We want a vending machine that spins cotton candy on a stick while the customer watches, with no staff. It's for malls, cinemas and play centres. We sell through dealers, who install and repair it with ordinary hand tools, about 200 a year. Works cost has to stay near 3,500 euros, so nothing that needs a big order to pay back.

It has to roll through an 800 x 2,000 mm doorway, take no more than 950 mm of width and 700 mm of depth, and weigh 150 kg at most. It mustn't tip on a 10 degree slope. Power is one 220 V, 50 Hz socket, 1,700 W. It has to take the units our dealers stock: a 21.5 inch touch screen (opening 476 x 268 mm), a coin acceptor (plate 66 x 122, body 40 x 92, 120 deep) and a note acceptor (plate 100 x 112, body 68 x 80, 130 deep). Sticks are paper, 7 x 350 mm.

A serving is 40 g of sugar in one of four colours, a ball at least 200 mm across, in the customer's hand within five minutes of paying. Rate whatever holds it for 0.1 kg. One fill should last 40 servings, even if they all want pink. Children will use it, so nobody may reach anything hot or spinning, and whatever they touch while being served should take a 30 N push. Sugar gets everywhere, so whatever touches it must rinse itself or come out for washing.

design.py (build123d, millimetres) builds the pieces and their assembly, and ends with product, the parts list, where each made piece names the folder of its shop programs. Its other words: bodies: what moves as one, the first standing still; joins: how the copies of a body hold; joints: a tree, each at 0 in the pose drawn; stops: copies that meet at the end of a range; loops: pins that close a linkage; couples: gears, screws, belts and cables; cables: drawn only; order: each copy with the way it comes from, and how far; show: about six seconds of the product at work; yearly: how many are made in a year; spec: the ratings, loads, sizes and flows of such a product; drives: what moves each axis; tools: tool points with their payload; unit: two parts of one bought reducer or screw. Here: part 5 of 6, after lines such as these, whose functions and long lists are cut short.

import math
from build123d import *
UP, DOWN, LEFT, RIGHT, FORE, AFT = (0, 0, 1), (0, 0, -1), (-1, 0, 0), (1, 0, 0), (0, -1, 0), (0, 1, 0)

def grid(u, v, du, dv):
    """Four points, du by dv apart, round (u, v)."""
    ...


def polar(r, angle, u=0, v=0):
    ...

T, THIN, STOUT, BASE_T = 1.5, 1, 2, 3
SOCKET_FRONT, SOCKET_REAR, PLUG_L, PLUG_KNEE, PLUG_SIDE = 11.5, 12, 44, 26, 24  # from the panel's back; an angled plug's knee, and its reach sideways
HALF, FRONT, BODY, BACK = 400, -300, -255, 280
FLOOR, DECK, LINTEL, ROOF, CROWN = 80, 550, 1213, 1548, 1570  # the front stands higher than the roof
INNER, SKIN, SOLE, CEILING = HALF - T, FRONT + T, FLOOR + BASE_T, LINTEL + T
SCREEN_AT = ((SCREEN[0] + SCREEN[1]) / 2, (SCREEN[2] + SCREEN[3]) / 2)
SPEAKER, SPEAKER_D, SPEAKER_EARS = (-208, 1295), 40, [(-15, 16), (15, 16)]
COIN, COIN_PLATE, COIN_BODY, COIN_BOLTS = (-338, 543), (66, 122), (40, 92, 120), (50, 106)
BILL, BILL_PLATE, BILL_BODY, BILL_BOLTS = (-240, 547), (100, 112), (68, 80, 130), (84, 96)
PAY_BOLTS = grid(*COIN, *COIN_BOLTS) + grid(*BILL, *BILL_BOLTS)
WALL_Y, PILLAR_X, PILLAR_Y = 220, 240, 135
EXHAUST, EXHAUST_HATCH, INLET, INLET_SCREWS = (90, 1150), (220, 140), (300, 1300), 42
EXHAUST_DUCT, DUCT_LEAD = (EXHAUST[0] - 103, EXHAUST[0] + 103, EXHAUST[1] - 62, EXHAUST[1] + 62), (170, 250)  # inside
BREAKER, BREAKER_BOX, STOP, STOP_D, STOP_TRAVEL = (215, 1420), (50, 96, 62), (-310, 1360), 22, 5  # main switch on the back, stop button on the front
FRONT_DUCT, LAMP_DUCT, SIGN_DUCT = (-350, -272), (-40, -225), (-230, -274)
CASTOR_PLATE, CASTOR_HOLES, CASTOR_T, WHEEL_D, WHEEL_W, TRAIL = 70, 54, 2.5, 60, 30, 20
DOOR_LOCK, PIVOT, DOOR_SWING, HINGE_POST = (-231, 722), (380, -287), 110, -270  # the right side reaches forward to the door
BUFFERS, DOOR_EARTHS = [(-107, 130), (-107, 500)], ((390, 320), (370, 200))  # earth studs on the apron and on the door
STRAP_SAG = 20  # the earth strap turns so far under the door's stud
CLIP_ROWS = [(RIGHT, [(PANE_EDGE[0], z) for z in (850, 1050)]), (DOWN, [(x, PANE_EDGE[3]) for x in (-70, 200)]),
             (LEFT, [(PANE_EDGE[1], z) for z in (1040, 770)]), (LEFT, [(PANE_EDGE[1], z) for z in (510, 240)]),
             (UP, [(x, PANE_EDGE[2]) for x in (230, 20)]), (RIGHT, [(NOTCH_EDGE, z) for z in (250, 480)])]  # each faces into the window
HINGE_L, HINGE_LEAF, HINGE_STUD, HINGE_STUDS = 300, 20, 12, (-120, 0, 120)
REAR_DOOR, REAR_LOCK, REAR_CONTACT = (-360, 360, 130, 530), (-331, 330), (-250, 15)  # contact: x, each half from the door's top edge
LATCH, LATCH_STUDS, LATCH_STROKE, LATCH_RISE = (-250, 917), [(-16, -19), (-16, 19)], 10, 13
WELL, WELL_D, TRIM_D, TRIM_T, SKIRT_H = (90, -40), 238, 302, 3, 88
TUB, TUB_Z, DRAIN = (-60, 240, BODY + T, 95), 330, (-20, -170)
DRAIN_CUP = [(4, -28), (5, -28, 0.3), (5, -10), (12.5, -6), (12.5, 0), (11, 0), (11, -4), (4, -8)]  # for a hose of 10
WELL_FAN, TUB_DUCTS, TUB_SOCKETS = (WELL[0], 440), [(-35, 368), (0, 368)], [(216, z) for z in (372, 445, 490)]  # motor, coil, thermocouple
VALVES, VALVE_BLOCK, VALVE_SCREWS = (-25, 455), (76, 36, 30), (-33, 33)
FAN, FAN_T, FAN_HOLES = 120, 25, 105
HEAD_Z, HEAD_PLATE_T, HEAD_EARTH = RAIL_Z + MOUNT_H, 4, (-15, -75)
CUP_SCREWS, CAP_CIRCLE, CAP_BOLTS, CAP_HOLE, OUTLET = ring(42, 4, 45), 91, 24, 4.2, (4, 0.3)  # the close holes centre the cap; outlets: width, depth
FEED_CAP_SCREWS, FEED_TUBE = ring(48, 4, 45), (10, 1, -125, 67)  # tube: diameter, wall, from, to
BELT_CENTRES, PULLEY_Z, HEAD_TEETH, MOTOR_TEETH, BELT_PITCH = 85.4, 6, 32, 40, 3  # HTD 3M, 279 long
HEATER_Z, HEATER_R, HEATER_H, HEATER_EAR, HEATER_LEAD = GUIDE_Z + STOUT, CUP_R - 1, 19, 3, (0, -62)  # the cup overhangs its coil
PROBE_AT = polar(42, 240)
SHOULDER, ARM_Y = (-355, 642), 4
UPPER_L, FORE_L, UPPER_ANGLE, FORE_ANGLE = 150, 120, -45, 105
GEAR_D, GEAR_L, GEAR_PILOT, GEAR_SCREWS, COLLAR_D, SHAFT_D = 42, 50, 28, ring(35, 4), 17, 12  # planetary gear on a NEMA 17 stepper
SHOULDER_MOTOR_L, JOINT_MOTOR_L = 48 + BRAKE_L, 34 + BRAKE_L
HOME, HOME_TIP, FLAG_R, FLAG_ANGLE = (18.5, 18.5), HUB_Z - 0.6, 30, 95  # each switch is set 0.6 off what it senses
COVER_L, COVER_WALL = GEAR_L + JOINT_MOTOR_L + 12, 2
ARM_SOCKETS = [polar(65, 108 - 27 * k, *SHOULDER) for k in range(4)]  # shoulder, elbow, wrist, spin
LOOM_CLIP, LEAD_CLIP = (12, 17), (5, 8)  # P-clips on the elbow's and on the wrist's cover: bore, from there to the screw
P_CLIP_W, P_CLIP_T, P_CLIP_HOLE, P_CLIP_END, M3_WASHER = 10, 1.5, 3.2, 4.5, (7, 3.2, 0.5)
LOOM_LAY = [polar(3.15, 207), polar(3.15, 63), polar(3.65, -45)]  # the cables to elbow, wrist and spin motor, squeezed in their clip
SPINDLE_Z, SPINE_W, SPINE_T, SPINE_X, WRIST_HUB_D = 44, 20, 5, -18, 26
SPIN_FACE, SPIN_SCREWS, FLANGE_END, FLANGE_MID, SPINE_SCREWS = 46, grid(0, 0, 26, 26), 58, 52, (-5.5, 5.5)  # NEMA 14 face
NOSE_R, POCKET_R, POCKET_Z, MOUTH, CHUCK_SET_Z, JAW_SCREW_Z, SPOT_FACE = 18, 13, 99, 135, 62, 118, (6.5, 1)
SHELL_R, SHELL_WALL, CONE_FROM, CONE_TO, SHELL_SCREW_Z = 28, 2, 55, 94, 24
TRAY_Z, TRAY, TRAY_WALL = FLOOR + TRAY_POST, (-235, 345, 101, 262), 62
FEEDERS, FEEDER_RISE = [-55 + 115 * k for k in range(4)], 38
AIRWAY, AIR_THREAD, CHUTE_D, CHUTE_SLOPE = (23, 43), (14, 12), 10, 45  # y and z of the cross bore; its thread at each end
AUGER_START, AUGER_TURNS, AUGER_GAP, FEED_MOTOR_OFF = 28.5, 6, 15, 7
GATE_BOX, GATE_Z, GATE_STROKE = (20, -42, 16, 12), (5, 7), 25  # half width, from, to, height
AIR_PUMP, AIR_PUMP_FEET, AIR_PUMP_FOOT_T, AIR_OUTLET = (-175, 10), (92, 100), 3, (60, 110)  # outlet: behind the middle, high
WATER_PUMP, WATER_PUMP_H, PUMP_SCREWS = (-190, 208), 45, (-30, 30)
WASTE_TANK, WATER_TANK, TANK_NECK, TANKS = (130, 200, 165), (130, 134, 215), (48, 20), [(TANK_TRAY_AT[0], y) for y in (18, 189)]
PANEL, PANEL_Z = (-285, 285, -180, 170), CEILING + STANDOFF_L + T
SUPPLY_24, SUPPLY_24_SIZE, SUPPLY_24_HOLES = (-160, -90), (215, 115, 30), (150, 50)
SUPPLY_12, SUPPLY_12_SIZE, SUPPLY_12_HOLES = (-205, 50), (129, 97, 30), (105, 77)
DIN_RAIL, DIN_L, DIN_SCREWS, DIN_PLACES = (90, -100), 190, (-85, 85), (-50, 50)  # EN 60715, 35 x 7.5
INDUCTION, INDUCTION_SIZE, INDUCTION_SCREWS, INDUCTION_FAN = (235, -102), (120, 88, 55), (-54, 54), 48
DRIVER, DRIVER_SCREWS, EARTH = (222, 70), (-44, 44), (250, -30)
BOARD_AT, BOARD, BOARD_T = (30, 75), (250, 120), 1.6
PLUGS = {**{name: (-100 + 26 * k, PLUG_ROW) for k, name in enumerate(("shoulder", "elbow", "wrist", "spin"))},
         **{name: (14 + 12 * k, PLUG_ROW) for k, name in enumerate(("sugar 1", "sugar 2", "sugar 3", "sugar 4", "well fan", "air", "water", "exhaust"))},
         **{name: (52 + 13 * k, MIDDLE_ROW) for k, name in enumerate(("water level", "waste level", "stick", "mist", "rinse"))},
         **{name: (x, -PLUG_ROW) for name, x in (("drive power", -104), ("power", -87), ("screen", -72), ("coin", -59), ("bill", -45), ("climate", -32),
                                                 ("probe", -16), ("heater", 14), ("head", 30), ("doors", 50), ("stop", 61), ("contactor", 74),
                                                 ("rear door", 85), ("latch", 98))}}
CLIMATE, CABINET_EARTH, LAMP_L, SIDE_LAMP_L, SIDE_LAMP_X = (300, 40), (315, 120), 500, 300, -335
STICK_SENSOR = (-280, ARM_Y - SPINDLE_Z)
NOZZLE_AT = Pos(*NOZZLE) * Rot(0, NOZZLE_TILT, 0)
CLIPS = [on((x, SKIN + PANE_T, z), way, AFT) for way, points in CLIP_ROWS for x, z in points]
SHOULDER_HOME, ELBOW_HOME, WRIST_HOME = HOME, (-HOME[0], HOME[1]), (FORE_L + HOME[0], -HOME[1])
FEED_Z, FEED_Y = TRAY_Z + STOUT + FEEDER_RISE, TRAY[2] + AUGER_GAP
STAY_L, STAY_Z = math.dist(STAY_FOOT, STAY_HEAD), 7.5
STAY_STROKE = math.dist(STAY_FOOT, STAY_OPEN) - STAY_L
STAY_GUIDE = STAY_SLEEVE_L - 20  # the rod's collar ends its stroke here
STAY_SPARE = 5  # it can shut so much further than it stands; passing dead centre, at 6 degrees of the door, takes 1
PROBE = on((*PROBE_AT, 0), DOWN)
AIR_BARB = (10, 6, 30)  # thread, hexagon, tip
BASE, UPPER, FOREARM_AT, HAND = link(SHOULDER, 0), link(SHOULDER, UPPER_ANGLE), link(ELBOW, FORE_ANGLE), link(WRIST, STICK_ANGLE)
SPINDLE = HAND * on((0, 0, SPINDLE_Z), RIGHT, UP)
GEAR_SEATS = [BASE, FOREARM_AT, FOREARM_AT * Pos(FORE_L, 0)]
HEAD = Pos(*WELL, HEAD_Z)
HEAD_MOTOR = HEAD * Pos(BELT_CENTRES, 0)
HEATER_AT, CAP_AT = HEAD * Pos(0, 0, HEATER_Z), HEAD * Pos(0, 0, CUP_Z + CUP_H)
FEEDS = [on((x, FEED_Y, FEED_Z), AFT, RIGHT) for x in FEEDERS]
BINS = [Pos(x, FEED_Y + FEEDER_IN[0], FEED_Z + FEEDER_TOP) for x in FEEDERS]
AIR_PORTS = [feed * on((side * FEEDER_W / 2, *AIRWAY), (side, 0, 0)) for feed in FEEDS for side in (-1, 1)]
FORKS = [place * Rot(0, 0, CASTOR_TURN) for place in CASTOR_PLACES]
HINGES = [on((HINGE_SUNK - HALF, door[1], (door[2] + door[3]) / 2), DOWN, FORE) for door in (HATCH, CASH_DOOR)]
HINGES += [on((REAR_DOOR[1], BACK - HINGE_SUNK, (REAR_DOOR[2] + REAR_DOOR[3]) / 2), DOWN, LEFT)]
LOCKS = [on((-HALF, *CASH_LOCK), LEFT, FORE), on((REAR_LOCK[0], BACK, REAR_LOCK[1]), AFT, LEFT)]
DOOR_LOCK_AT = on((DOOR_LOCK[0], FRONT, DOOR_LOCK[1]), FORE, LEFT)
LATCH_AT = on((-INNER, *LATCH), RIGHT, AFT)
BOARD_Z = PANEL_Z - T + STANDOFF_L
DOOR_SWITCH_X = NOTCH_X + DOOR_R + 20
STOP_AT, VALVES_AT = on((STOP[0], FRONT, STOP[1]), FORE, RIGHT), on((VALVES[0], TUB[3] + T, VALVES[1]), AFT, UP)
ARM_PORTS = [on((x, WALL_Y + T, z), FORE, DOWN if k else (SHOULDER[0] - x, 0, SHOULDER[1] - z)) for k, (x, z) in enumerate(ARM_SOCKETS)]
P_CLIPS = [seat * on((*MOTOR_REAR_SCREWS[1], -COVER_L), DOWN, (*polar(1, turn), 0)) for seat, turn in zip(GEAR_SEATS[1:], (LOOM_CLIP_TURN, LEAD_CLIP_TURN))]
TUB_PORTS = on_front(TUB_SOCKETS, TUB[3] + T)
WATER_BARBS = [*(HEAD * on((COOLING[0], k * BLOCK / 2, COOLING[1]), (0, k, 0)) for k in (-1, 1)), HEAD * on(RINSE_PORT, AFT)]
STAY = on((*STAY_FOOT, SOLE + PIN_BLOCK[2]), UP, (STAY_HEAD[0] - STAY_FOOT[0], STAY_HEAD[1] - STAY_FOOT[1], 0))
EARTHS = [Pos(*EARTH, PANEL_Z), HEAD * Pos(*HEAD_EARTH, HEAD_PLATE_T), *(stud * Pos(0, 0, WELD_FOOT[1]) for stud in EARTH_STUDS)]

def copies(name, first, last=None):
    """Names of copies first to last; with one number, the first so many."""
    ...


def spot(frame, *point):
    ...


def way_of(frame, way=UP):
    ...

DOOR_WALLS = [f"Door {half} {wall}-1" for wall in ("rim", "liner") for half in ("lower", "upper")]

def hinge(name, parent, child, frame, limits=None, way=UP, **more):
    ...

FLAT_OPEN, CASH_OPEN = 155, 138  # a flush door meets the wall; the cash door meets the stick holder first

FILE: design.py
JOINTS = [
    # the controller keeps stick and elbow off deck and walls, so not every mix of the three ranges is used
    hinge("shoulder", "cabinet", "upper arm", BASE, [-45, 75]),
    hinge("elbow", "upper arm", "forearm", FOREARM_AT, [-140, 5]),
    hinge("wrist", "forearm", "hand", HAND, [-25, 125]),
    *[hinge(f"{joint} rotor", parent, f"{joint} rotor", seat)
      for joint, parent, seat in zip(("shoulder", "elbow", "wrist"), ("cabinet", "forearm", "forearm"), GEAR_SEATS)],
    hinge("spin", "hand", "chuck", SPINDLE),
    # only friction holds the stick, so it could also be twisted in the jaws
    {"name": "stick", "type": "slide", "on": "chuck", "moves": "candy", "at": spot(SPINDLE, 0, 0, MOUTH), "axis": way_of(SPINDLE), "range": [0, 40],
     "comes_out": True, "holds_by": ["Jaw-1", "Stick-1"]},
    hinge("head motor", "cabinet", "head rotor", HEAD_MOTOR),
    hinge("head", "cabinet", "head", HEAD),
    *[hinge(f"sugar {k}", "cabinet", f"auger {k}", feed) for k, feed in enumerate(FEEDS, 1)],
    *[{"name": f"gate {k}", "type": "slide", "on": "cabinet", "moves": f"gate {k}", "at": spot(place, 0, 0, sum(GATE_Z) / 2), "axis": FORE,
       "range": [0, GATE_STROKE]} for k, place in enumerate(BINS, 1)],
    {"name": "stop", "type": "slide", "on": "cabinet", "moves": "stop", "at": spot(STOP_AT, 0, 0, 10), "axis": AFT, "range": [0, STOP_TRAVEL],
     "holds_by": ["Stop head-1", "Stop body-1"]},
    hinge("door lock", "door", "door key", DOOR_LOCK_AT, [0, 90], DOWN, holds_by=["Door lock plug-1", "Door lock barrel-1"]),
    hinge("door", "cabinet", "door", Pos(*PIVOT, SOLE), [0, DOOR_SWING], after={"door lock": 90}),
    hinge("stay swing", "cabinet", "stay sleeve", STAY),
    {"name": "stay", "type": "slide", "on": "stay sleeve", "moves": "stay rod", "at": spot(STAY, STAY_GUIDE, 0, STAY_Z), "axis": way_of(STAY, RIGHT),
     "range": [-STAY_SPARE, round(STAY_STROKE, 2)]},
    {"name": "latch", "type": "slide", "on": "cabinet", "moves": "latch", "at": spot(LATCH_AT, 0, 0, LATCH_RISE), "axis": FORE, "range": [0, LATCH_STROKE]},
    hinge("hatch", "cabinet", "hatch", HINGES[0], [0, FLAT_OPEN], after={"latch": LATCH_STROKE}),
    hinge("cash lock", "cash door", "cash key", LOCKS[0], [0, 90], holds_by=["Lock plug-1", "Lock barrel-1"]),
    hinge("cash door", "cabinet", "cash door", HINGES[1], [0, CASH_OPEN], after={"cash lock": 90}),
    hinge("rear lock", "rear door", "rear key", LOCKS[1], [0, 90], holds_by=["Lock plug-2", "Lock barrel-2"]),
    hinge("rear door", "cabinet", "rear door", HINGES[2], [0, FLAT_OPEN], after={"rear lock": 90}),
    *[hinge(f"swivel {k}", "cabinet", f"fork {k}", fork) for k, fork in enumerate(FORKS, 1)],
    *[hinge(f"wheel {k}", f"fork {k}", f"wheel {k}", fork * Pos(-TRAIL, 0, WHEEL_D / 2 - FLOOR), way=AFT) for k, fork in enumerate(FORKS, 1)],
]

DRIVES = [  # in microsteps at the drivers' 1.5 A the motors hold 0.34 and 0.21 N m; the gears pass 85%; each brake holds 0.5 N m at its motor
    {"joint": "shoulder", "by": ["Shoulder motor-1", "Shoulder rotor-1"], "rated": 8, "peak": 11, "speed": 45, "brake": True},
    {"joint": "elbow", "by": ["Joint motor-1", "Joint rotor-1"], "rated": 3, "peak": 4.4, "speed": 90, "brake": True},
    {"joint": "wrist", "by": ["Joint motor-2", "Joint rotor-2"], "rated": 3, "peak": 4.4, "speed": 90, "brake": True},
    {"joint": "spin", "by": ["Spin motor-1", "Spin motor shaft-1"], "rated": 0.08, "peak": 0.12, "speed": 3600},
    {"joint": "head motor", "by": ["Head motor-1", "Head motor shaft-1"], "rated": 0.36, "peak": 0.4, "speed": 24000},
    *[{"joint": f"sugar {k}", "by": [f"Feed motor-{k}", f"Feed motor shaft-{k}"], "rated": 0.7, "peak": 1.5, "speed": 210} for k in range(1, 5)],
    {"joint": "latch", "by": ["Latch case-1", "Latch bolt-1"], "rated": 5, "peak": 10, "speed": 100},
]


def joined(how, host, *others):
    return [[other, host, how] for other in others]


JOINS = [
    # stitch and plug welds on the cabinet; tub and drip tray are seam-welded tight before they are coated; TIG on the stainless pieces; studs are shot on
    *joined("weld", "Base-1", "Left side-1", "Right side-1", "Back-1", "Front-1", "Deck-1", "Cash wall-1", "Tank tray-1", "Pin block-4"),
    *joined("weld", "Left side-1", "Back-1", "Front-1", "Cash wall-1", "Trough-1", "Chamber wall-1", "Ceiling-1", "Doubler-1", *copies("Cash shelf", 2),
            *copies("Holder", 2), *copies("Keeper", 2), *copies("Tie rail", 2), *copies("Fixed leaf", 2), *copies("Weld stud", 5, 6)),
    *joined("weld", "Right side-1", "Back-1", "Deck-1", "Chamber wall-1", "Ceiling-1", "Front cap-1", *copies("Tie rail", 2)),
    *joined("weld", "Front-1", "Front cap-1", "Lintel-1", "Reveal-1", *copies("Weld stud", 4)),
    *joined("weld", "Jamb-1", "Lintel-1", "Reveal-1"),
    *joined("weld", "Deck-1", "Tub-1", "Tub end-1", "Trough-1", "Chamber wall-1", "Cash wall-1", "Weld stud-8"),
    *joined("weld", "Tub-1", "Tub end-1", *copies("Head rail", 2), "Drain-1", "Tub collar-1", "Nozzle bracket-1"),
    *joined("weld", "Tank tray-1", *copies("Tray end", 2)), *joined("weld", "Exhaust duct-1", "Fan plate-1", "Duct lid-1"),
    ["Cash door rib-1", "Cash door-1", "weld"],
    *joined("weld", "Cash wall-1", *copies("Cash shelf", 2)),
    *joined("weld", "Back-1", "Front cap-1", "Keeper-3", "Fixed leaf-3"),
    ["Doubler-1", "Chamber wall-1", "weld"], ["Weld stud-7", "Ceiling-1", "weld"],
    *joined("weld", "Sign back-1", "Sign arch-1", "Sign sill-1"),
    *joined("weld", "Door frame-1", *DOOR_WALLS), *joined("weld", "Door back-1", *DOOR_WALLS, "Pin block-3", "Weld stud-9"),
    ["Pin block-1", "Door lower rim-1", "weld"], ["Pin block-2", "Door upper rim-1", "weld"],
    ["Well skirt-1", "Trim ring-1", "weld"], ["Air guide-1", "Heat shield-1", "weld"],
    ["Feed tube-1", "Feed cap-1", "solder"],  # silver solder, free of cadmium
    # self-clinching parts: the sheet flows into their undercut, which isn't drawn
    *joined("press", "Base-1", *copies("Castor stud", 16), *copies("Pump stud", 4), *copies("Tray post", 4)),
    *joined("press", "Ceiling-1", *copies("Standoff", 4)),
    *joined("press", "Right side-1", *copies("Window stud", 8)),
    *joined("press", "Tub end-1", *copies("Valve nut", 2)), *joined("press", "Deck-1", *copies("Buffer nut", 2)),
    *joined("press", "Door upper liner-1", *copies("Clip nut", 6)), *joined("press", "Door lower liner-1", *copies("Clip nut", 7, 12)),
    *joined("press", "Head rail-1", "Tub nut-1", "Tub nut-3"), *joined("press", "Head rail-2", "Tub nut-2", "Tub nut-4"),
    ["Tub nut-5", "Nozzle bracket-1", "press"],
    *joined("press", "Sign back-1", *copies("Sign post", 8), *copies("Sign nut", 4)),
    *joined("press", "Hatch-1", *copies("Hinge stud", 3), *copies("Hatch stud", 6)), *joined("press", "Cash door-1", *copies("Hinge stud", 4, 6)),
    *joined("press", "Rear door-1", *copies("Hinge stud", 7, 9)),
    *joined("press", "Base box-1", *copies("Arm nut", 4)),
    *joined("press", "Electrics panel-1", *copies("Panel nut", 7), *copies("Board post", 6)),
    # bearings, each against a shoulder
    *joined("press", "Head spindle-1", *copies("Head bearing inner", 2)),
    ["Nose bearing outer-1", "Bearing sleeve-1", "press"], ["Nose bearing inner-1", "Chuck-1", "press"],
    # seals are sold 0.2 over their seat's size and drawn as plain rings, as fitted
    ["Lip seal-1", "Shoulder plate-1", "press"], *joined("press", "Forearm-1", *copies("Lip seal", 2, 3)),
    *[[f"Auger seal-{k}", f"Feeder-{k}", "press"] for k in range(1, 5)], ["Head seal-1", "Head hub-1", "press"],
    # double-sided acrylic tape, whose thickness isn't drawn
    ["Door pane-1", "Door frame-1", "glue"], ["Light panel-1", "Left side-1", "glue"],
    *joined("glue", "Ceiling-1", *copies("Lamp", 2), "Side lamp-1", "Climate sensor-1", "Stick sensor-1"),
    *joined("glue", "Sign back-1", *copies("Lamp", 3, 4)),
    ["Vent filter-1", "Chamber wall-1", "glue"], ["Door switch-1", "Deck-1", "glue"], ["Door magnet-1", "Door back-1", "glue"],
    ["Door switch-2", "Back-1", "glue"], ["Door magnet-2", "Rear door-1", "glue"], ["Door seal-1", "Jamb-1", "glue"], ["Sill seal-1", "Base-1", "glue"],
    ["Trim gasket-1", "Trim ring-1", "glue"],  # silicone adhesive
    # what lifts out for cleaning and filling
    ["Trim gasket-1", "Deck-1", "rests"], ["Cash box-1", "Cash shelf-1", "rests"], *joined("rests", "Tank tray-1", "Waste tank-1", "Water tank-1"),
    *[[f"Bin-{k}", f"Feeder-{k}", "rests"] for k in range(1, 5)],
    *joined("clamp", "DIN rail-1", "Terminals-1", "Contactor-1"),  # each snaps on by a sprung catch of its own
    ["Floss-1", "Stick-1", "glue"],
]


def put(names, way=None, travel=30):
    """A step of assembly: from one way, or along several moves counted from the piece's place outward."""
    names = [names] if isinstance(names, str) else names
    if way is None:
        return {"put": names}
    return {"put": names, "from": list(way), "travel": travel} if isinstance(way, tuple) else {"put": names, "path": way}


def aside(name, *steps):
    return {"group": name, "steps": list(steps)}


def bench_way(frame, way=UP):
    return tuple(way_of(frame, way))


OUT, BACKWARD, FACING = bench_way(SPINDLE), bench_way(SPINDLE, DOWN), bench_way(SPINDLE, RIGHT)
UP_AND_OUT, BY_HATCH = [0, 0, 450], [[15, 0, 0], [0, 100, 0], [-80, 0, 0]]
FROM_WELL, OVER_ARM = [[0, 0, 260], [0, -450, 0]], [[0, -15, 0], [0, 0, 120], [330, 0, 0], [0, -540, 0]]
TO_TUB_PORTS = [[0, -110, 0], [WELL[0] - TUB_SOCKETS[0][0], 0, 0], *FROM_WELL]


def by_attic(x, z):
    """Up the shaft behind the chamber, to the middle of the space under the roof's lid."""
    return [[0, 0, 1400 - z], [-x, 0, 0]]


CABINET_ORDER = [
    put("Base-1"), put(copies("Castor stud", 16), UP), put(copies("Tray post", 4) + copies("Pump stud", 4), DOWN),
    aside("drip tray", put("Tank tray-1"), put("Tray end-1", FORE), put("Tray end-2", AFT)), put("@drip tray", UP, 60), put("Pin block-4", UP, 60),
    aside("left side", put("Left side-1"), put(copies("Holder", 2), LEFT), put(["Doubler-1", *copies("Keeper", 2), *copies("Weld stud", 5, 6)], RIGHT),
          put(["Fixed leaf-1", "Door leaf-1"], RIGHT), put(["Fixed leaf-2", "Door leaf-2"], RIGHT)),
    put("@left side", LEFT, 80), put("Cash wall-1", UP, 1600), put(copies("Cash shelf", 2), FORE, 250),
    aside("rail 1", put("Head rail-1"), put(["Tub nut-1", "Tub nut-3"], DOWN)), aside("rail 2", put("Head rail-2"), put(["Tub nut-2", "Tub nut-4"], DOWN)),
    aside("apron", put("Deck-1"), put(copies("Buffer nut", 2), AFT), put("Weld stud-8", FORE)),
    aside("nozzle bracket", put("Nozzle bracket-1"), put("Tub nut-5", bench_way(NOZZLE_AT, DOWN))),
    aside("tub end", put("Tub end-1"), put(copies("Valve nut", 2), FORE)),
    aside("deck", put("Tub-1"), put("Drain-1", DOWN), put("Tub collar-1", UP, 250), put("@rail 1", UP, 200), put("@rail 2", UP, 200),
          put("@nozzle bracket", UP, 200), put("@tub end", AFT), put("@apron", UP, 500)),
    put("@deck", UP, 1600), put("Trough-1", AFT, 400),
    aside("right side", put("Right side-1"), put(copies("Window stud", 8), RIGHT)), put("@right side", RIGHT, 60),
    put("Chamber wall-1", UP, 1050), put(copies("Tie rail", 2), AFT, 60),
    aside("ceiling", put("Ceiling-1"), put(copies("Standoff", 4), DOWN), put("Weld stud-7", UP)), put("@ceiling", UP, 400),
    aside("front", put("Front-1"), put(copies("Weld stud", 4), AFT), put("Reveal-1", AFT, 60), put("Lintel-1", AFT, 60),
          put("Front cap-1", AFT, 60), put("Jamb-1", AFT, 60)),
    put("@front", FORE, 80),
    aside("back", put("Back-1"), put("Keeper-3", FORE, 600), put(["Fixed leaf-3", "Door leaf-3"], FORE, 600)), put("@back", AFT, 600),
    *[put([f"Castor plate-{k}", f"Castor fork-{k}", f"Castor wheel-{k}"], DOWN) for k in range(1, 5)],
    *[put(copies("Castor nut", 16)[k::4], [[0, 0, -7], [*grid(0, 0, 70, 70)[k], 0]]) for k in range(4)],
    put("Grommet-1", DOWN, 60), put("Grommet-3", UP, 10), put("Grommet-2", [[0, 0, -60], [0, -200, 0]]), put(copies("Grommet", 4, 5), AFT, 250),
    put(copies("Arm socket", 4), [[0, 14, 0], [60, 0, 0], [0, 0, -250], [0, 100, 0]]), put(copies("Arm socket nut", 4), OVER_ARM),
    put(copies("Tub socket", 3), AFT, 250), put(copies("Tub socket nut", 3), TO_TUB_PORTS), put("Valve block-1", AFT, 250), put(copies("Valve screw", 2), AFT, 250),
    put("Side pane-1", [[-60, 0, 0], [0, -450, 0]]), put("Window frame-1", [[-60, 0, 0], [0, -450, 0]]), put(copies("Window nut", 8), [[-80, 0, 0], [0, -450, 0]]),
    put("Light panel-1", [[150, 0, 0], [0, 0, 20]]), put(copies("Lamp", 2), [[0, 0, -60], [0, -450, 0]]),
    put("Side lamp-1", [[0, 0, 30], [100, 0, 0], UP_AND_OUT]),
    put("Climate sensor-1", [[0, 0, -60], [0, -400, 0]]), put("Stick sensor-1", [[0, 0, -80], [-160, 0, 0]]), put("Vent filter-1", AFT, 80),
    aside("exhaust", put("Fan plate-1"), put("Exhaust duct-1", FORE, 70), put("Duct lid-1", UP), put("Duct grommet-1", UP), put("Fan-2", FORE, 70),
          put(copies("Fan screw", 5, 8), AFT)),
    put("@exhaust", AFT, 80), put(copies("Plate screw", 4), AFT),
    put("Fan-1", AFT, 250), put(copies("Fan screw", 4), [[0, -100, 0], [0, 0, 260], [0, -400, 0]]),
    put("Mist nozzle-1", [[100 * v for v in bench_way(NOZZLE_AT)], *FROM_WELL]), put("Door switch-2", [[0, -6, 0], [0, 0, -60], [0, 60, 0]]),
    put(["Latch case-1", "Latch bolt-1"], BY_HATCH), put(copies("Stud nut", 5, 6), BY_HATCH), put("Door switch-1", [[0, 0, 5], [40, 0, 0], [0, -100, 0]]),
]

BY_REAR_DOOR = [[0, 0, 110], [0, 400, 0]]
SUGAR_ORDER = [
    put("Air pump-1", BY_REAR_DOOR), put(copies("Pump nut", 4), BY_REAR_DOOR),
    *[aside(f"feeder {k}", put(f"Feeder-{k}"), put(f"Auger seal-{k}", FORE), put(f"Air barb-{2 * k - 1}", LEFT), put(f"Air barb-{2 * k}", RIGHT))
      for k in range(1, 5)],
    aside("sugar unit", put("Sugar tray-1"), *[put([f"Feed motor-{k}", f"Feed motor shaft-{k}"], FORE) for k in range(1, 5)],
          put(copies("Feed motor screw", 16), AFT, 160), put(copies("Drive dog", 4), AFT, 160), put(copies("Dog screw", 4), RIGHT, 12),
          *[put(f"@feeder {k}", UP, 80) for k in range(1, 5)],  # the four are hosed together first, and set down as one string
          put(copies("Feeder screw", 8), DOWN), put(copies("Auger", 4), AFT, 160), put(copies("End plug", 4), AFT, 60), put(copies("Neck ring", 4), UP),
          put("Water pump-1", UP, 80), put(copies("Pump screw", 2), DOWN)),
    put("@sugar unit", [[0, 0, 50], [-12, 0, 0], [0, 280, 0]]), put(copies("Standoff screw", 4), [[0, 0, 80], [0, 150, 0]]),
    *[put([f"Bin-{k}", f"Bin gate-{k}", f"Bin lid-{k}"], [[0, 0, 20], [-12, 0, 0], [0, 180, 0]]) for k in (4, 3, 2, 1)],
    put("Waste tank-1", [[0, 0, 85], [30, 0, 0], [0, 400, 0]]), put("Water tank-1", [[0, 0, 85], [30, 0, 0], [0, 260, 0]]),
]

HEAD_ORDER = [
    put(copies("Head plug", 3), TO_TUB_PORTS), put(copies("Head mount", 4), FROM_WELL),
    aside("cartridge", put("Head spindle-1"), put(["Head bearing inner-1", "Head bearing outer-1"], DOWN), put("Bearing spacer-1", UP, 100),
          put(["Head bearing inner-2", "Head bearing outer-2"], UP, 80)),
    aside("feed cap", put("Feed cap-1"), put("Feed tube-1", UP, 100), put("Water barb-3", AFT)),
    aside("hub", put("Head hub-1"), put("Head seal-1", UP)), aside("air guide", put("Heat shield-1"), put("Air guide-1", UP)),
    aside("heater", put("Heater-1"), put("Thermocouple-1", DOWN)), aside("cap", put("Head cap-1"), put("Deflector-1", DOWN), put("Centre bolt-1", UP)),
    aside("head unit", put("Bearing block-1"), put("Water barb-1", FORE), put("Water barb-2", AFT), put("@cartridge", DOWN, 120), put("@feed cap", DOWN, 130),
          put(copies("Feed cap screw", 4), DOWN, 40),
          put("Head plate-1", UP, 80), put(copies("Block screw", 4), UP, 80), put(["Head motor-1", "Head motor shaft-1"], DOWN, 110),
          put(copies("Head motor screw", 4), UP, 80),
          put(["Head pulley-1", "Motor pulley-1"], UP, 80), put(copies("Pulley screw", 2), RIGHT, 10),
          {"put": ["Belt-1"], "in_place": "wound"},  # it is laid on while the motor is slid inward, then tightened
          put("Belt guard-1", UP, 80), put(copies("Guard screw", 2), UP, 80), put("@hub", UP, 60), put("Hub screw-1", RIGHT, 120),
          put(copies("Heater post", 3), UP, 80), put("Earth terminal-2", UP, 80), put("Earth screw-1", UP, 80), put("@air guide", UP, 80),
          put("@heater", UP, 80), put(copies("Heater screw", 3), UP, 80), put("Head cup-1", UP), put(copies("Cup screw", 4), UP), put("@cap", UP),
          put(copies("Cap bolt", CAP_BOLTS), UP)),
    put("@head unit", FROM_WELL), put(copies("Mount nut", 4), FROM_WELL),
    aside("trim", put("Trim ring-1"), put("Well skirt-1", DOWN), put("Trim gasket-1", DOWN, 100)), put("@trim", FROM_WELL),
]

ARM_ORDER = [
    aside("jaws", put(["Jaw-1", "Fixed jaw-1"]), {"put": copies("Jaw ring", 4), "in_place": "opened"}),  # stretched and rolled on
    aside("spindle", put("Bearing sleeve-1"), put(["Spin motor-1", "Spin motor shaft-1"], BACKWARD), put(copies("Spin motor screw", 4), OUT, 60),
          put(["Nose bearing inner-1", "Nose bearing outer-1"], OUT), put("Chuck-1", OUT, 50), put("Chuck set screw-1", FACING, 40), put("@jaws", OUT, 50),
          put("Jaw screw-1", FORE), put("Fixed jaw screw-1", AFT),
          put("Wrist plate-1", AFT), put(copies("Sleeve screw", 2), AFT), put("Rear shell-1", AFT, 50), put("Rear shell screw-1", AFT),
          put("Shell grommet-1", FORE, 50)),
    aside("forearm", put("Forearm-1"), put(copies("Home switch", 2, 3), FORE, 40), put(copies("Switch nut", 2, 3), AFT),
          *[put([f"Joint {part}-{k}" for part in ("motor", "rotor", "output")], AFT) for k in (1, 2)], put(copies("Gear screw", 5, 12), FORE),
          put(copies("Lip seal", 2, 3), FORE),
          put(copies("Motor cover", 2), AFT, 120), put(copies("Cover grommet", 2), AFT, 10), put(copies("Cover screw", 2), AFT),
          put(["Loom clip-1", "Lead clip-1"], AFT), put(copies("Cover washer", 2), AFT), put(copies("Long cover screw", 2), AFT)),
    aside("arm", put("Base box-1"), put(copies("Arm nut", 4), RIGHT, 90), put("Shoulder plate-1", FORE), put(copies("Box screw", 2), DOWN),
          put(copies("Box screw", 3, 4), UP),
          put("Home switch-1", FORE, 40), put("Switch nut-1", AFT, 170),
          put(["Shoulder motor-1", "Shoulder rotor-1", "Shoulder output-1"], AFT, 170), put(copies("Gear screw", 4), FORE), put("Lip seal-1", FORE),
          put("Base cover-1", RIGHT, 90), put("Grommet-6", AFT, 10), put(copies("Base cover screw", 2), RIGHT), put("Upper arm-1", FORE),
          put("@forearm", AFT, 180),
          put(copies("Hub cap", 2), FORE), put(copies("Hub cap screw", 2), FORE), put("Wrist flag-1", FORE), put("@spindle", FORE, 70),
          put("Hub cap-3", FORE, 60), put("Hub cap screw-3", FORE, 60), put("Front shell-1", FORE, 50), put("Front shell screw-1", FORE)),
    put("@arm", [[10, 0, 0], [0, 0, 130], [330, 0, 0], [0, -500, 0]]), put(copies("Arm bolt", 4), LEFT), put(copies("Arm plug", 4), OVER_ARM),
    put("Stick-1", [[50 * v for v in OUT], [0, -320, 0]]), {"put": ["Floss-1"], "in_place": "wound"},  # these two come last, in use
]

BY_ROOF = [[0, 130, 0], [-110, 0, 0], UP_AND_OUT]
FITTING_ORDER = [
    put("Cash box-1", [[0, 0, 3], [-260, 0, 0]]),

    aside("sign", put("Sign back-1"), put(copies("Sign post", 8), AFT, 50), put(copies("Sign nut", 4), FORE, 50), put("Sign arch-1", FORE, 50),
          put("Sign sill-1", FORE, 50), put("Sign grommet-1", DOWN, 10), put(copies("Lamp", 3, 4), FORE, 50), put("Sign face-1", FORE), put("Sign rim-1", FORE),
          put(copies("Sign screw", 8), FORE)),
    put("Grommet-7", UP, 250), put("@sign", UP, 200), put(copies("Sign bolt", 4), AFT),
    put("Door bush-1", [[0, 0, 15], [0, -60, 0]]), put("Door bush-2", [[0, 0, 45], *BY_ROOF]), put(copies("Door buffer", 2), FORE, 70),
    put("Earth terminal-4", FORE, 60), put("Earth nut-2", FORE, 60), put("Door seal-1", FORE, 80), put("Sill seal-1", [[0, 0, 10], [0, -60, 0]]),
    *[aside(f"{half} liner", put(f"Door {half} liner-1"), *[put(copies("Clip nut", 2 * k + 1, 2 * k + 2), tuple(-v for v in CLIP_ROWS[k][0])) for k in rows])
      for half, rows in (("upper", (0, 1, 2)), ("lower", (3, 4, 5)))],
    aside("door", put("Door frame-1"), *[put(wall, AFT) for wall in (*DOOR_WALLS[:2], "@lower liner", "@upper liner")], put(copies("Pin block", 2), AFT, 50),
          put("Door back-1", AFT), put(["Pin block-3", "Weld stud-9"], AFT), put("Door pane-1", AFT, 50), put(copies("Pane clip", len(CLIPS)), AFT, 50),
          *[put(copies("Clip screw", 2 * k + 1, 2 * k + 2), way) for k, (way, _) in enumerate(CLIP_ROWS)],
          put("Door magnet-1", AFT), put("Earth terminal-5", AFT),
          put("Earth nut-3", AFT), put(["Door lock barrel-1", "Door lock plug-1"], FORE, 50), put("Door lock nut-1", AFT, 50)),
    put("@door", FORE, 80), put("Lower pivot-1", DOWN), put("Upper pivot-1", [[0, 0, 45], *BY_ROOF]),
    put(["Stay sleeve-1", "Stay rod-1"], [[0, 0, 480], [0, 30, 0], [0, 0, 300], [0, 100, 0], [-720, 0, 0]]),
    *[put(f"Stay pin-{k}", [[0, 0, 900], [0, 130, 0], [-700, 0, 0]]) for k in (1, 2)],
    put("Door lock cam-1", [[0, 3, 0], [50, 0, 0], [0, 100, 0], [-300, 0, 0]]),
    aside("cash door", put("Cash door-1"), put("Cash door rib-1", RIGHT), put(copies("Hinge stud", 4, 6), LEFT), put(["Lock barrel-1", "Lock plug-1"], LEFT),
          put("Lock nut-1", RIGHT)),
    put("@cash door", LEFT, 50), *[put(f"Hinge nut-{k}", [[150, 0, 0], [0, 0, 96 + z], [0, -210, 0]]) for k, z in enumerate(HINGE_STUDS, 4)],
    put("Lock cam-1", [[140, 0, 0], [0, 0, 96], [0, -120, 0]]),
    put(["Coin acceptor-1", "Bill acceptor-1"], FORE, 150), put(copies("Acceptor bolt", 8), FORE),
    *[put(f"Acceptor nut-{k}", [[0, 24, 0], [0, 0, 615 - z], [FRONT_DUCT[0] - x, 0, 0], [0, 0, 150], *BY_HATCH[1:]]) for k, (x, z) in enumerate(PAY_BOLTS, 1)],
    aside("hatch", put("Hatch-1"), put(copies("Hinge stud", 3) + copies("Hatch stud", 6), LEFT), put("Hatch pane-1", RIGHT, 50), put("Hatch frame-1", RIGHT, 50),
          put(copies("Hatch nut", 6), RIGHT), put("Knob-1", LEFT), put("Knob screw-1", RIGHT)),
    {**put("@hatch", LEFT, 50), "aside": {"Latch bolt-1": [0, -LATCH_STROKE, 0]}}, put(copies("Hinge nut", 3), RIGHT),
    aside("rear door", put("Rear door-1"), put(copies("Hinge stud", 7, 9), AFT), put(["Lock barrel-2", "Lock plug-2"], AFT), put("Lock nut-2", FORE),
          put("Door magnet-2", FORE)),
    put("@rear door", AFT, 50),
    *[put(f"Hinge nut-{k}", [[0, -8, 0], [25, 0, 0], [0, -20, 0], *by_attic(REAR_DOOR[1], REAR_LOCK[1] - z), [0, -150, 0], UP_AND_OUT])
      for k, z in enumerate(HINGE_STUDS, 7)],
    put("Lock cam-2", [[0, -14, 0], *by_attic(*REAR_LOCK), [0, -150, 0], UP_AND_OUT]),
    put("Speaker-1", [[0, 150, 0], UP_AND_OUT]), put("Speaker grille-1", FORE), put(copies("Speaker screw", 2), FORE),
    put("Screen-1", BY_ROOF), put(copies("Stud nut", 4), BY_ROOF), *[put(name, [[0, 0, 30], *BY_ROOF[1:]]) for name in ("Earth terminal-3", "Earth nut-1")],
    aside("electrics", put("Electrics panel-1"), put(copies("Panel nut", 7), DOWN), put(copies("Board post", 6), DOWN),
          put(["Drive supply-1", "Screen supply-1"], UP, 50),
          put(copies("Drive supply screw", 4) + copies("Screen supply screw", 4), DOWN), put("DIN rail-1", UP, 50),
          put(["Terminals-1", "Contactor-1"], RIGHT, 280),
          put(["Heater driver-1", "Head driver-1", "Earth terminal-1"], UP, 90), put(copies("Unit screw", 7), UP, 90), put("Motion board-1", UP, 90),
          put(copies("Board screw", 6), UP, 90)),
    put("@electrics", UP, 400), put(copies("Standoff screw", 5, 8), UP, 400), put("Mains inlet-1", AFT, 60), put(copies("Inlet screw", 2), AFT),
    put(["Stop body-1", "Stop head-1"], FORE), *[put(name, [[0, 150, 0], [100, 0, 0], UP_AND_OUT]) for name in ("Stop ring-1", "Stop contacts-1")],
    put("Breaker-1", AFT, 80), put(copies("Breaker screw", 4), AFT), put("Roof lid-1", UP), put(copies("Roof screw", 6), UP),
]


def flowing(d, *through, finish="black rubber"):
    """A cable in smooth curves; each place on its way is (body, point, direction)."""
    return {"d": d, "finish": finish, "through": [[body, [round(v, 2) for v in p], [round(v, 4) for v in way]] for body, p, way in through]}


def cable(d, *points, finish="black rubber"):
    """A cable along straight runs, bent at each corner; a point is (x, y, z) on the cabinet, or (body, x, y, z)."""
    bodies = [p[0] if len(p) == 4 else "cabinet" for p in points]
    spots = [Vector(*p[-3:]) for p in points]
    ways = [(b - a).normalized() for a, b in zip(spots, spots[1:])]
    through = [(bodies[0], spots[0], ways[0])]
    for k in range(1, len(spots) - 1):
        room = [(spots[k] - spots[j]).length * (0.9 if j in (0, len(spots) - 1) else 0.48) for j in (k - 1, k + 1)]
        bend = min(4 * d, *room)
        through += [(bodies[k], spots[k] - ways[k - 1] * bend, ways[k - 1]), (bodies[k], spots[k] + ways[k] * bend, ways[k])]
    through.append((bodies[-1], spots[-1], ways[-1]))
    return flowing(d, *through, finish=finish)


LOOM_Z, MAINS_Z, SHAFT_Y = PANEL_Z + 60, PANEL_Z + 115, WALL_Y + 30  # signals low, mains high; both drop behind the chamber wall
OVER_BINS, BEHIND_TUB, SLACK_Y = DECK - 25, TUB[3] + 40, -200  # the head's leads and hoses lie in loops that reach forward to SLACK_Y


def rise(x, y, z, to):
    return [(x, y, z), (x, y, to)]


def plug(name, to=LOOM_Z):
    return rise(BOARD_AT[0] + PLUGS[name][0], BOARD_AT[1] + PLUGS[name][1], BOARD_Z + BOARD_T, to)


def din(k, side, pole=0):
    """A terminal of the terminal block (0) or the contactor (1)."""
    return rise(DIN_RAIL[0] + DIN_PLACES[k] + 9 * pole, DIN_RAIL[1] + 32 * side, PANEL_Z + 48, MAINS_Z)


def supply(at, size, pole, to=LOOM_Z):
    return rise(at[0] + size[0] / 2 - 8, at[1] + 9.5 * pole, PANEL_Z + 18, to)


def supply_24(pole, to=MAINS_Z):
    return supply(SUPPLY_24, SUPPLY_24_SIZE, pole, to)


def supply_12(pole, to=LOOM_Z):
    return supply(SUPPLY_12, SUPPLY_12_SIZE, pole, to)


def induction(u, v):
    return rise(INDUCTION[0] + u, INDUCTION[1] + v, PANEL_Z + INDUCTION_SIZE[2], MAINS_Z)


def driver(u, to=LOOM_Z):
    return rise(DRIVER[0] + u, DRIVER[1] - 20, PANEL_Z + 28, to)


def drop(x, z, top=LOOM_Z):
    return [(x, SHAFT_Y, top), (x, SHAFT_Y, z)]


def under_deck(x, y=BEHIND_TUB, top=LOOM_Z):
    """Down the shaft, and forward close under the deck, so that the bins stay free."""
    return [*drop(x, OVER_BINS, top), (x, y, OVER_BINS)]


def to_arm(name, k):
    x, z = ARM_SOCKETS[k]
    return [*plug(name), *drop(x, z + 120), (x, SHAFT_Y + 8, z), spot(ARM_PORTS[k], 0, 0, -SOCKET_REAR)]


def via(body, frame, *places):
    """Places (point, direction) in that frame."""
    return [(body, spot(frame, *point), way_of(frame, Vector(way).normalized())) for point, way in places]


def on_forearm(*places):
    return via("forearm", FOREARM_AT, *places)


def in_clip(frame, size, way, lay=(0, 0)):
    d, reach = size
    return via("forearm", frame, *[((reach + lay[0], end * way[1] * P_CLIP_W / 2, d / 2 + P_CLIP_T + lay[1]), way) for end in (-1, 1)])


def service_loop(k, *belly):
    """From a plug's cable clamp, hanging free under the shoulder, to the clip on the elbow's cover."""
    return [*via("cabinet", ARM_PORTS[k], ((PLUG_SIDE, 0, PLUG_KNEE), RIGHT)), *via("upper arm", BASE, *belly),
            *in_clip(P_CLIPS[0], LOOM_CLIP, AFT, LOOM_LAY[k - 1])]


def into_cover(x):
    return on_forearm(((x, 0, -COVER_L), UP), ((x, 0, MOTOR_REAR), UP))


def home_lead(body, seat, home, motor):
    """From a home switch, along the motor's corner, to the motor's plug."""
    x, y = (math.copysign(19.8, v) for v in home)
    return cable(3, *[(body, *spot(seat, *p)) for p in ((*home, HOME_TIP - 25), (*home, -22), (x, y, -31), (x, y, -GEAR_L - motor - 7),
                                                        (-x / 3, y, -GEAR_L - motor - 7), (-x / 3, y / 3, -GEAR_L - motor))])


def into_tub(k, dx, dz=0):
    return [(TUB_DUCTS[k][0] + dx, y, TUB_DUCTS[k][1] + dz) for y in (BEHIND_TUB, TUB[3] - 35)]


def to_tub_socket(k):
    return [(TUB_SOCKETS[k][0], BEHIND_TUB, TUB_SOCKETS[k][1]), spot(TUB_PORTS[k], 0, 0, -SOCKET_REAR)]


def from_head_plug(k, y):
    return [spot(TUB_PORTS[k], 0, 0, PLUG_L), (TUB[1] - 14, y, TUB_SOCKETS[k][1])]


def at_barb(k, lead):
    return [spot(WATER_BARBS[k], 0, 0, 14 + lead), spot(WATER_BARBS[k], 0, 0, 14)]


def at_valves(side, z, lead):
    return [(VALVES[0] + side * (VALVE_BLOCK[1] / 2 + out), TUB[3] + 17, VALVES[1] + z) for out in (0, lead)]


def at_tank(k, dx, dy, to):
    return rise(TANKS[k][0] + dx, TANKS[k][1] + dy, SOLE + THIN + (WASTE_TANK, WATER_TANK)[k][2] + TANK_NECK[1], to)


def down_front(dx, dy, z):
    return [(FRONT_DUCT[0] + dx, FRONT_DUCT[1] + dy, LOOM_Z), (FRONT_DUCT[0] + dx, FRONT_DUCT[1] + dy, z)]


MOTOR_REAR, SPIN_REAR, PUMP_Z, AIR_AT = -GEAR_L - JOINT_MOTOR_L, SPIN_FACE - 28, TRAY_Z + STOUT, (FEED_Y + AIRWAY[1], FEED_Z - AIRWAY[0])
BARB_TIPS = [spot(port, 0, 0, AIR_BARB[2]) for port in AIR_PORTS]
GREY, GREEN, HOSE = "grey silicone", "#b8c81e rubber", "clear"

# Supply rails
#   220 V, 8 A: inlet with filter > main switch, a breaker of 16 A and 30 mA > terminals > both supplies, and > contactor > heater driver (5.5 A) > coil.
#   Earth: inlet > the cabinet's own stud > panel > terminals > supplies and head plate; a strap joins the front door to the apron.
#   24 V, always on, 3.5 A: drive supply > fuse on the motion board: controller, switches, exhaust fan, pumps, valves, latch and the contactor's coil.
#   24 V for the drives, through two poles of the contactor: drive supply > head driver (limited to 8 A at run-up, then 3 A), and from the board
#   and back, by a second fuse, to four stepper drivers, three brakes, the sugar motors and the well fan (5.5 A). Arm and pumps wait for the
#   run-up: 12 of 14.6 A.
#   12 V, 6 of 8.5 A: screen supply > screen and lamps. The acceptors take 12 V, 0.6 A from a converter on the board.
# The contactor's coil lies in series with the stop button, both door contacts and the latch's door switch: each of them cuts heater, drives and
# well fan, and the brakes close. Each joint's stepper, brake and home switch share an eight-core cable from its driver's plug. Brakes, sugar
# motors, pumps, valves, fans, latch and coil have low-side switches on the board. The head's motor and Hall sensors hang on the head driver,
# which reports its speed to the board; thermocouple, float switches and stick sensor have inputs there.
# At the board the supply ends in a JST VH plug (10 A), the contactor's loop in a Mini-Fit Jr. (9 A). Float switches have JST PH plugs
# of 2 poles, door contacts of 3, stop button and climate sensor of 4, the contactor's coil of 5; the thermocouple has a miniature type K plug
# with flat pins, which fits no other socket; all others are JST XH. In the tub's end its socket has 2 poles, the coil's 3 and the head motor's 8
# After each serving the rinse valve lets 50 ml into the feed air, which flushes the outlets and quenches the cup. The latch is drawn only when
# the cup reads under 60 C and the head stands still. The acceptors are inhibited while the machine is busy or at fault, the water low, the waste
# full or a bin empty by the count of its auger's turns; the head starts only when a stick is seen in the chuck.
CABLES = [
    cable(8, (INLET[0], BACK - 45, INLET[1]), (INLET[0], 150, INLET[1]), *[(BREAKER[0] + 12, y, BREAKER[1]) for y in (150, BACK - BREAKER_BOX[2])]),
    cable(8, *[(BREAKER[0] - 12, y, BREAKER[1]) for y in (BACK - BREAKER_BOX[2], 150)], (150, -20, MAINS_Z + 20), *din(0, -1)[::-1]),
    cable(3, (INLET[0] + 8, BACK - 45, INLET[1]), (CABINET_EARTH[0], 160, INLET[1]), (CABINET_EARTH[0], 160, CEILING + 8), spot(EARTHS[2], 0, 4, 1),
          finish=GREEN),
    cable(3, spot(EARTHS[2], 0, -4, 1), (CABINET_EARTH[0], 80, CEILING + 8), (CABINET_EARTH[0], EARTH[1], PANEL_Z + 12), spot(EARTHS[0], 4, 0, 1),
          finish=GREEN),
    cable(3, spot(EARTHS[0], -4, 0, 1), (EARTH[0] - 30, EARTH[1], PANEL_Z + 12), (EARTH[0] - 50, EARTH[1], MAINS_Z), *din(0, 1, 1)[::-1], finish=GREEN),
    cable(3, *din(0, 1, 1), *under_deck(-50, top=MAINS_Z), *into_tub(0, 0, 5.3), (TUB_DUCTS[0][0], SLACK_Y - 30, 373),
          *[(WELL[0] + HEAD_EARTH[0], y, HEAD_Z + 8) for y in (SLACK_Y - 30, -150)], spot(EARTHS[1], 0, -4, 1), finish=GREEN),
    # the door's strap hangs in a loop under its lower stud, and so reaches round the open door's heel
    flowing(4, *via("cabinet", EARTHS[3], ((0, -4, 2), FORE), ((0, DOOR_EARTHS[1][1] - DOOR_EARTHS[0][1] - STRAP_SAG, 2), FORE)),
            *via("door", EARTHS[4], ((10, STRAP_SAG + 12, 9), (-4, 0, -3)), ((0, STRAP_SAG, 2), FORE), ((0, 4, 2), FORE)), finish=GREEN),
    cable(6, *din(0, 1, -1), *supply_24(-3)[::-1]),
    cable(6, *din(0, 1), *supply_12(-2, MAINS_Z)[::-1]),
    cable(6, *din(0, -1, 1), *din(1, -1, 1)[::-1]),
    cable(6, *din(1, 1, 1), *induction(-25, 30)[::-1]),
    cable(3, *plug("heater", MAINS_Z), *induction(-25, -30)[::-1]),
    cable(5, *supply_24(1, LOOM_Z), *plug("power")[::-1]),
    cable(5, *supply_24(3), *din(1, -1, -1)[::-1]),
    cable(5, *din(1, 1, -1), *plug("drive power", MAINS_Z)[::-1]),
    cable(5, *din(1, 1), *driver(-25, MAINS_Z)[::-1]),
    cable(3, *plug("contactor", MAINS_Z), *din(1, -1)[::-1]),
    cable(3, *plug("head"), *driver(0)[::-1]),
    cable(3, *plug("stop", STOP[1]), *[(STOP[0], y, STOP[1]) for y in (-200, FRONT + 47)]),
    # the head's loom: to the sockets in the tub's end, and on from their plugs
    cable(7, *driver(25), *under_deck(248), *to_tub_socket(0)),
    cable(6, *induction(25, 30), *under_deck(232, top=MAINS_Z), *to_tub_socket(1), finish=GREY),
    cable(3, *plug("probe"), *drop(*TUB_SOCKETS[2]), to_tub_socket(2)[1], finish=GREY),
    cable(7, *from_head_plug(0, SLACK_Y), *[(WELL[0] + BELT_CENTRES, y, TUB_SOCKETS[0][1]) for y in (SLACK_Y, WELL[1] - 28)]),
    cable(6, *from_head_plug(1, SLACK_Y), (WELL[0], SLACK_Y, HEAD_Z + 12), spot(HEAD, *HEATER_LEAD, 12), spot(HEATER_AT, *HEATER_LEAD, 0), finish=GREY),
    cable(3, *from_head_plug(2, SLACK_Y - 15), (WELL[0] + PROBE_AT[0], SLACK_Y - 15, HEAD_Z + 16), spot(HEAD, *PROBE_AT, 16), spot(HEATER_AT * PROBE, 0, 0, 4),
          finish=GREY),
    # the arm's loom: to the sockets in the chamber wall, and on from their plugs in highly flexible PUR cable. Service loops of 290, 275 and 260
    # pass shoulder and elbow; from its clip on the wrist's cover the spin motor's lead passes the wrist in a loop of 330
    *[cable(6, *to_arm(name, k)) for k, name in enumerate(("shoulder", "elbow", "wrist", "spin"))],
    cable(6, spot(ARM_PORTS[0], PLUG_SIDE, 0, PLUG_KNEE), (SHOULDER[0], WALL_Y + T - PLUG_KNEE, SHOULDER[1]), spot(BASE, 0, 0, -GEAR_L - SHOULDER_MOTOR_L)),
    flowing(6, *service_loop(1, ((-17, -84, -197), (-1, -3, 1)), ((11, -132, -153), (3, 0, 2))),
            *on_forearm(((45, -17, -153), (-4, -8, -9)), ((29, -25, -166), (-3, 0, -1)), ((3, -15, -161), (-8, 8, 9))), *into_cover(0)),
    flowing(6, *service_loop(2, ((-2, -78, -208), (-2, -7, 0)), ((16, -131, -176), (3, -1, 4))),
            *on_forearm(((FORE_L - 32, -3, -156), RIGHT)), *into_cover(FORE_L)),
    flowing(5, *service_loop(3, ((9, -69, -208), (-7, -8, 2)), ((6, -117, -145), (5, -1, 5))),
            *on_forearm(((68, 5, -129), (8, 1, 0)), ((FORE_L - 15, 16, -129), RIGHT)), *in_clip(P_CLIPS[1], LEAD_CLIP, FORE),
            *on_forearm(((FORE_L + 92, 4, -116), (6, -1, 4))),
            *via("hand", HAND, ((44, 88, 24), (-7, -5, 9)), *[((0, y, SPINDLE_Z), FORE) for y in (SHELL_R, SPIN_REAR)], ((SPIN_REAR, 0, SPINDLE_Z), RIGHT))),
    home_lead("cabinet", BASE, SHOULDER_HOME, SHOULDER_MOTOR_L),
    home_lead("forearm", GEAR_SEATS[1], ELBOW_HOME, JOINT_MOTOR_L),
    home_lead("forearm", GEAR_SEATS[2], (HOME[0], -HOME[1]), JOINT_MOTOR_L),
    # under the deck
    *[cable(3, *plug(f"sugar {k + 1}"), *under_deck(258 + 5 * k), (258 + 5 * k, BEHIND_TUB, 215), (x, 15, 215),
            (x, 15, FEED_Z - FEED_MOTOR_OFF), (x, TRAY[2] - 60, FEED_Z - FEED_MOTOR_OFF))
      for k, x in enumerate(FEEDERS)],
    cable(4, *plug("air"), *drop(AIR_PUMP[0] + 40, 300), (AIR_PUMP[0] + 40, 110, 300), (AIR_PUMP[0] + 15, 110, SOLE + 110),
          (AIR_PUMP[0] + 15, AIR_PUMP[1] + 60, SOLE + 110), (AIR_PUMP[0] + 15, AIR_PUMP[1] + 30, SOLE + 90)),
    cable(3, *plug("water"), *rise(WATER_PUMP[0], SHAFT_Y, 300, LOOM_Z)[::-1], (WATER_PUMP[0], SHAFT_Y + 10, PUMP_Z + 25),
          (WATER_PUMP[0], WATER_PUMP[1] + 38, PUMP_Z + 25)),
    cable(3, *plug("well fan"), *under_deck(204, TUB[3] + 14), *rise(WELL_FAN[0] + 40, TUB[3] + 14, WELL_FAN[1] + FAN / 2, OVER_BINS)[::-1]),
    cable(3, *plug("exhaust"), *drop(DUCT_LEAD[0], EXHAUST[1] + 30), (DUCT_LEAD[0], BACK - 12, EXHAUST[1]), (EXHAUST[0] + FAN / 2, BACK - 12, EXHAUST[1])),
    *[cable(3, *plug(name), *drop(x, OVER_BINS), *rise(VALVES[0] + dx, TUB[3] + 17, VALVES[1] + VALVE_BLOCK[0] / 2, OVER_BINS)[::-1])
      for name, x, dx in (("mist", -37, -12), ("rinse", -25, 12))],
    *[cable(3, *plug(name), *drop(x, 410), *at_tank(k, 0, -14, 410)[::-1]) for name, x, k in (("waste level", -270, 0), ("water level", -264, 1))],
    cable(3, *plug("rear door"), *drop(REAR_CONTACT[0], 620), *rise(REAR_CONTACT[0], BACK - 6, REAR_DOOR[3] + REAR_CONTACT[1] + 7, 590)[::-1]),
    # front, doors and lamps
    cable(4, *plug("coin"), *down_front(-3.5, 3.5, 612), *rise(COIN[0], -230, COIN[1] + COIN_BODY[1] / 2, 612)[::-1]),
    cable(4, *plug("bill"), *down_front(3.5, 3.5, 612), *rise(BILL[0], -230, BILL[1] + BILL_BODY[1] / 2, 612)[::-1]),
    cable(4, *plug("latch"), *down_front(-3.5, -3.5, 975), *rise(-385, -285, LATCH[1] + 13, 975)[::-1]),
    cable(3, *plug("doors"), *down_front(3.5, -3.5, 660), (-300, -240, 650), (-150, -240, 650), *rise(DOOR_SWITCH_X, BODY + 11, DECK + 8, 600)[::-1]),
    cable(4, *plug("screen"), (80, -190, LOOM_Z), (80, -190, SCREEN_AT[1]), (80, SKIN + 42, SCREEN_AT[1])),
    cable(4, *supply_12(1), (50, -190, LOOM_Z), (50, -190, SCREEN_AT[1]), (50, SKIN + 42, SCREEN_AT[1])),
    cable(3, (30, SKIN + 42, SCREEN_AT[1]), (30, -230, SCREEN_AT[1]), (SPEAKER[0], -230, SPEAKER[1]), (SPEAKER[0], SKIN + 20, SPEAKER[1])),
    cable(3, *supply_12(2), (LAMP_DUCT[0] - 3, LAMP_DUCT[1], LOOM_Z), (LAMP_DUCT[0] - 3, LAMP_DUCT[1], CEILING - 20),
          *rise(LAMP_DUCT[0] - 3, -190, CEILING - 8, CEILING - 20)[::-1]),
    cable(3, (-190, -190, CEILING - 4), (-210, -190, CEILING - 4), (-210, 80, CEILING - 4), (-190, 80, CEILING - 4)),
    cable(3, *plug("climate"), (LAMP_DUCT[0] + 3, LAMP_DUCT[1], LOOM_Z), (LAMP_DUCT[0] + 3, LAMP_DUCT[1], CEILING - 14), (CLIMATE[0], -210, CEILING - 14),
          (CLIMATE[0], -100, CEILING - 14), (CLIMATE[0], CLIMATE[1] - 10, CEILING - 6)),
    cable(3, *plug("stick"), *rise(LAMP_DUCT[0], LAMP_DUCT[1] - 4, CEILING - 14, LOOM_Z)[::-1], (STICK_SENSOR[0], -210, CEILING - 14),
          (STICK_SENSOR[0], -100, CEILING - 14), (STICK_SENSOR[0], STICK_SENSOR[1] - 10, CEILING - 6)),
    cable(3, *supply_12(3), *rise(SIDE_LAMP_X, 50, CEILING + T + 8, LOOM_Z)[::-1]),
    cable(3, *supply_12(3), (*SIGN_DUCT, LOOM_Z), (*SIGN_DUCT, 1600), (SIGN_DUCT[0], -280, 1635), (SIGN_DUCT[0], BODY - T - 8, 1635)),
    cable(3, (190, BODY - T - 4, 1635), (215, BODY - T - 4, 1635), (215, BODY - T - 4, 1705), (190, BODY - T - 4, 1705)),
    # hoses: pump > each feeder in turn > head, 60 l/min at 13 m/s; tank > pump > bearing block > valves > back to the tank, or to mist or rinse; drain
    cable(14, *rise(AIR_PUMP[0], AIR_PUMP[1] + AIR_OUTLET[0], SOLE + AIR_OUTLET[1], 260), (-160, AIR_AT[0], 260), (-160, *AIR_AT), BARB_TIPS[0], finish=HOSE),
    *[cable(14, *BARB_TIPS[k:k + 2], finish=HOSE) for k in (1, 3, 5)],
    cable(14, BARB_TIPS[-1], (386, *AIR_AT), (386, AIR_AT[0], 250), (386, WELL[1], 250), *rise(*WELL, HEAD_Z + FEED_TUBE[2], 250)[::-1], finish=HOSE),
    cable(6, *at_tank(1, -3.3, 0, 360), *rise(WATER_PUMP[0] - 9, WATER_PUMP[1] - 23, PUMP_Z + WATER_PUMP_H + 12, 360)[::-1], finish=HOSE),
    cable(6, *rise(WATER_PUMP[0] + 9, WATER_PUMP[1] - 23, PUMP_Z + WATER_PUMP_H + 12, 340), (-130, BEHIND_TUB, 350), *into_tub(0, 3.3, -1),
          (-30, SLACK_Y, 360), *at_barb(0, WELL[1] - SLACK_Y - 44), finish=HOSE),
    cable(6, *at_barb(1, 36)[::-1], (15, 40, 378), (15, SLACK_Y + 20, 380), (-45, SLACK_Y + 20, 380), *into_tub(0, -3.3, -1)[::-1], (-95, BEHIND_TUB, 380),
          *at_valves(-1, -15, 52)[::-1], finish=HOSE),
    cable(6, *at_valves(-1, 15, 92), (-135, TANKS[1][1], 385), *at_tank(1, 3.3, 0, 385)[::-1], finish=HOSE),
    cable(6, *at_valves(1, -15, 22), *into_tub(1, -3.3), (-48, 20, 385), spot(NOZZLE_AT, 0, 0, -67), spot(NOZZLE_AT, 0, 0, -20), finish=HOSE),
    cable(6, *at_valves(1, 15, 31), *into_tub(1, 3.3), (0, SLACK_Y + 35, 352), (42, SLACK_Y + 35, 352), (42, 22, 355), *at_barb(2, 31), finish=HOSE),
    cable(14, *rise(*DRAIN, TUB_Z + DRAIN_CUP[0][1], 260), (-150, -50, 259), (*polar(TANK_NECK[0] / 2, -22, *TANKS[0]), 258), finish=HOSE),
]
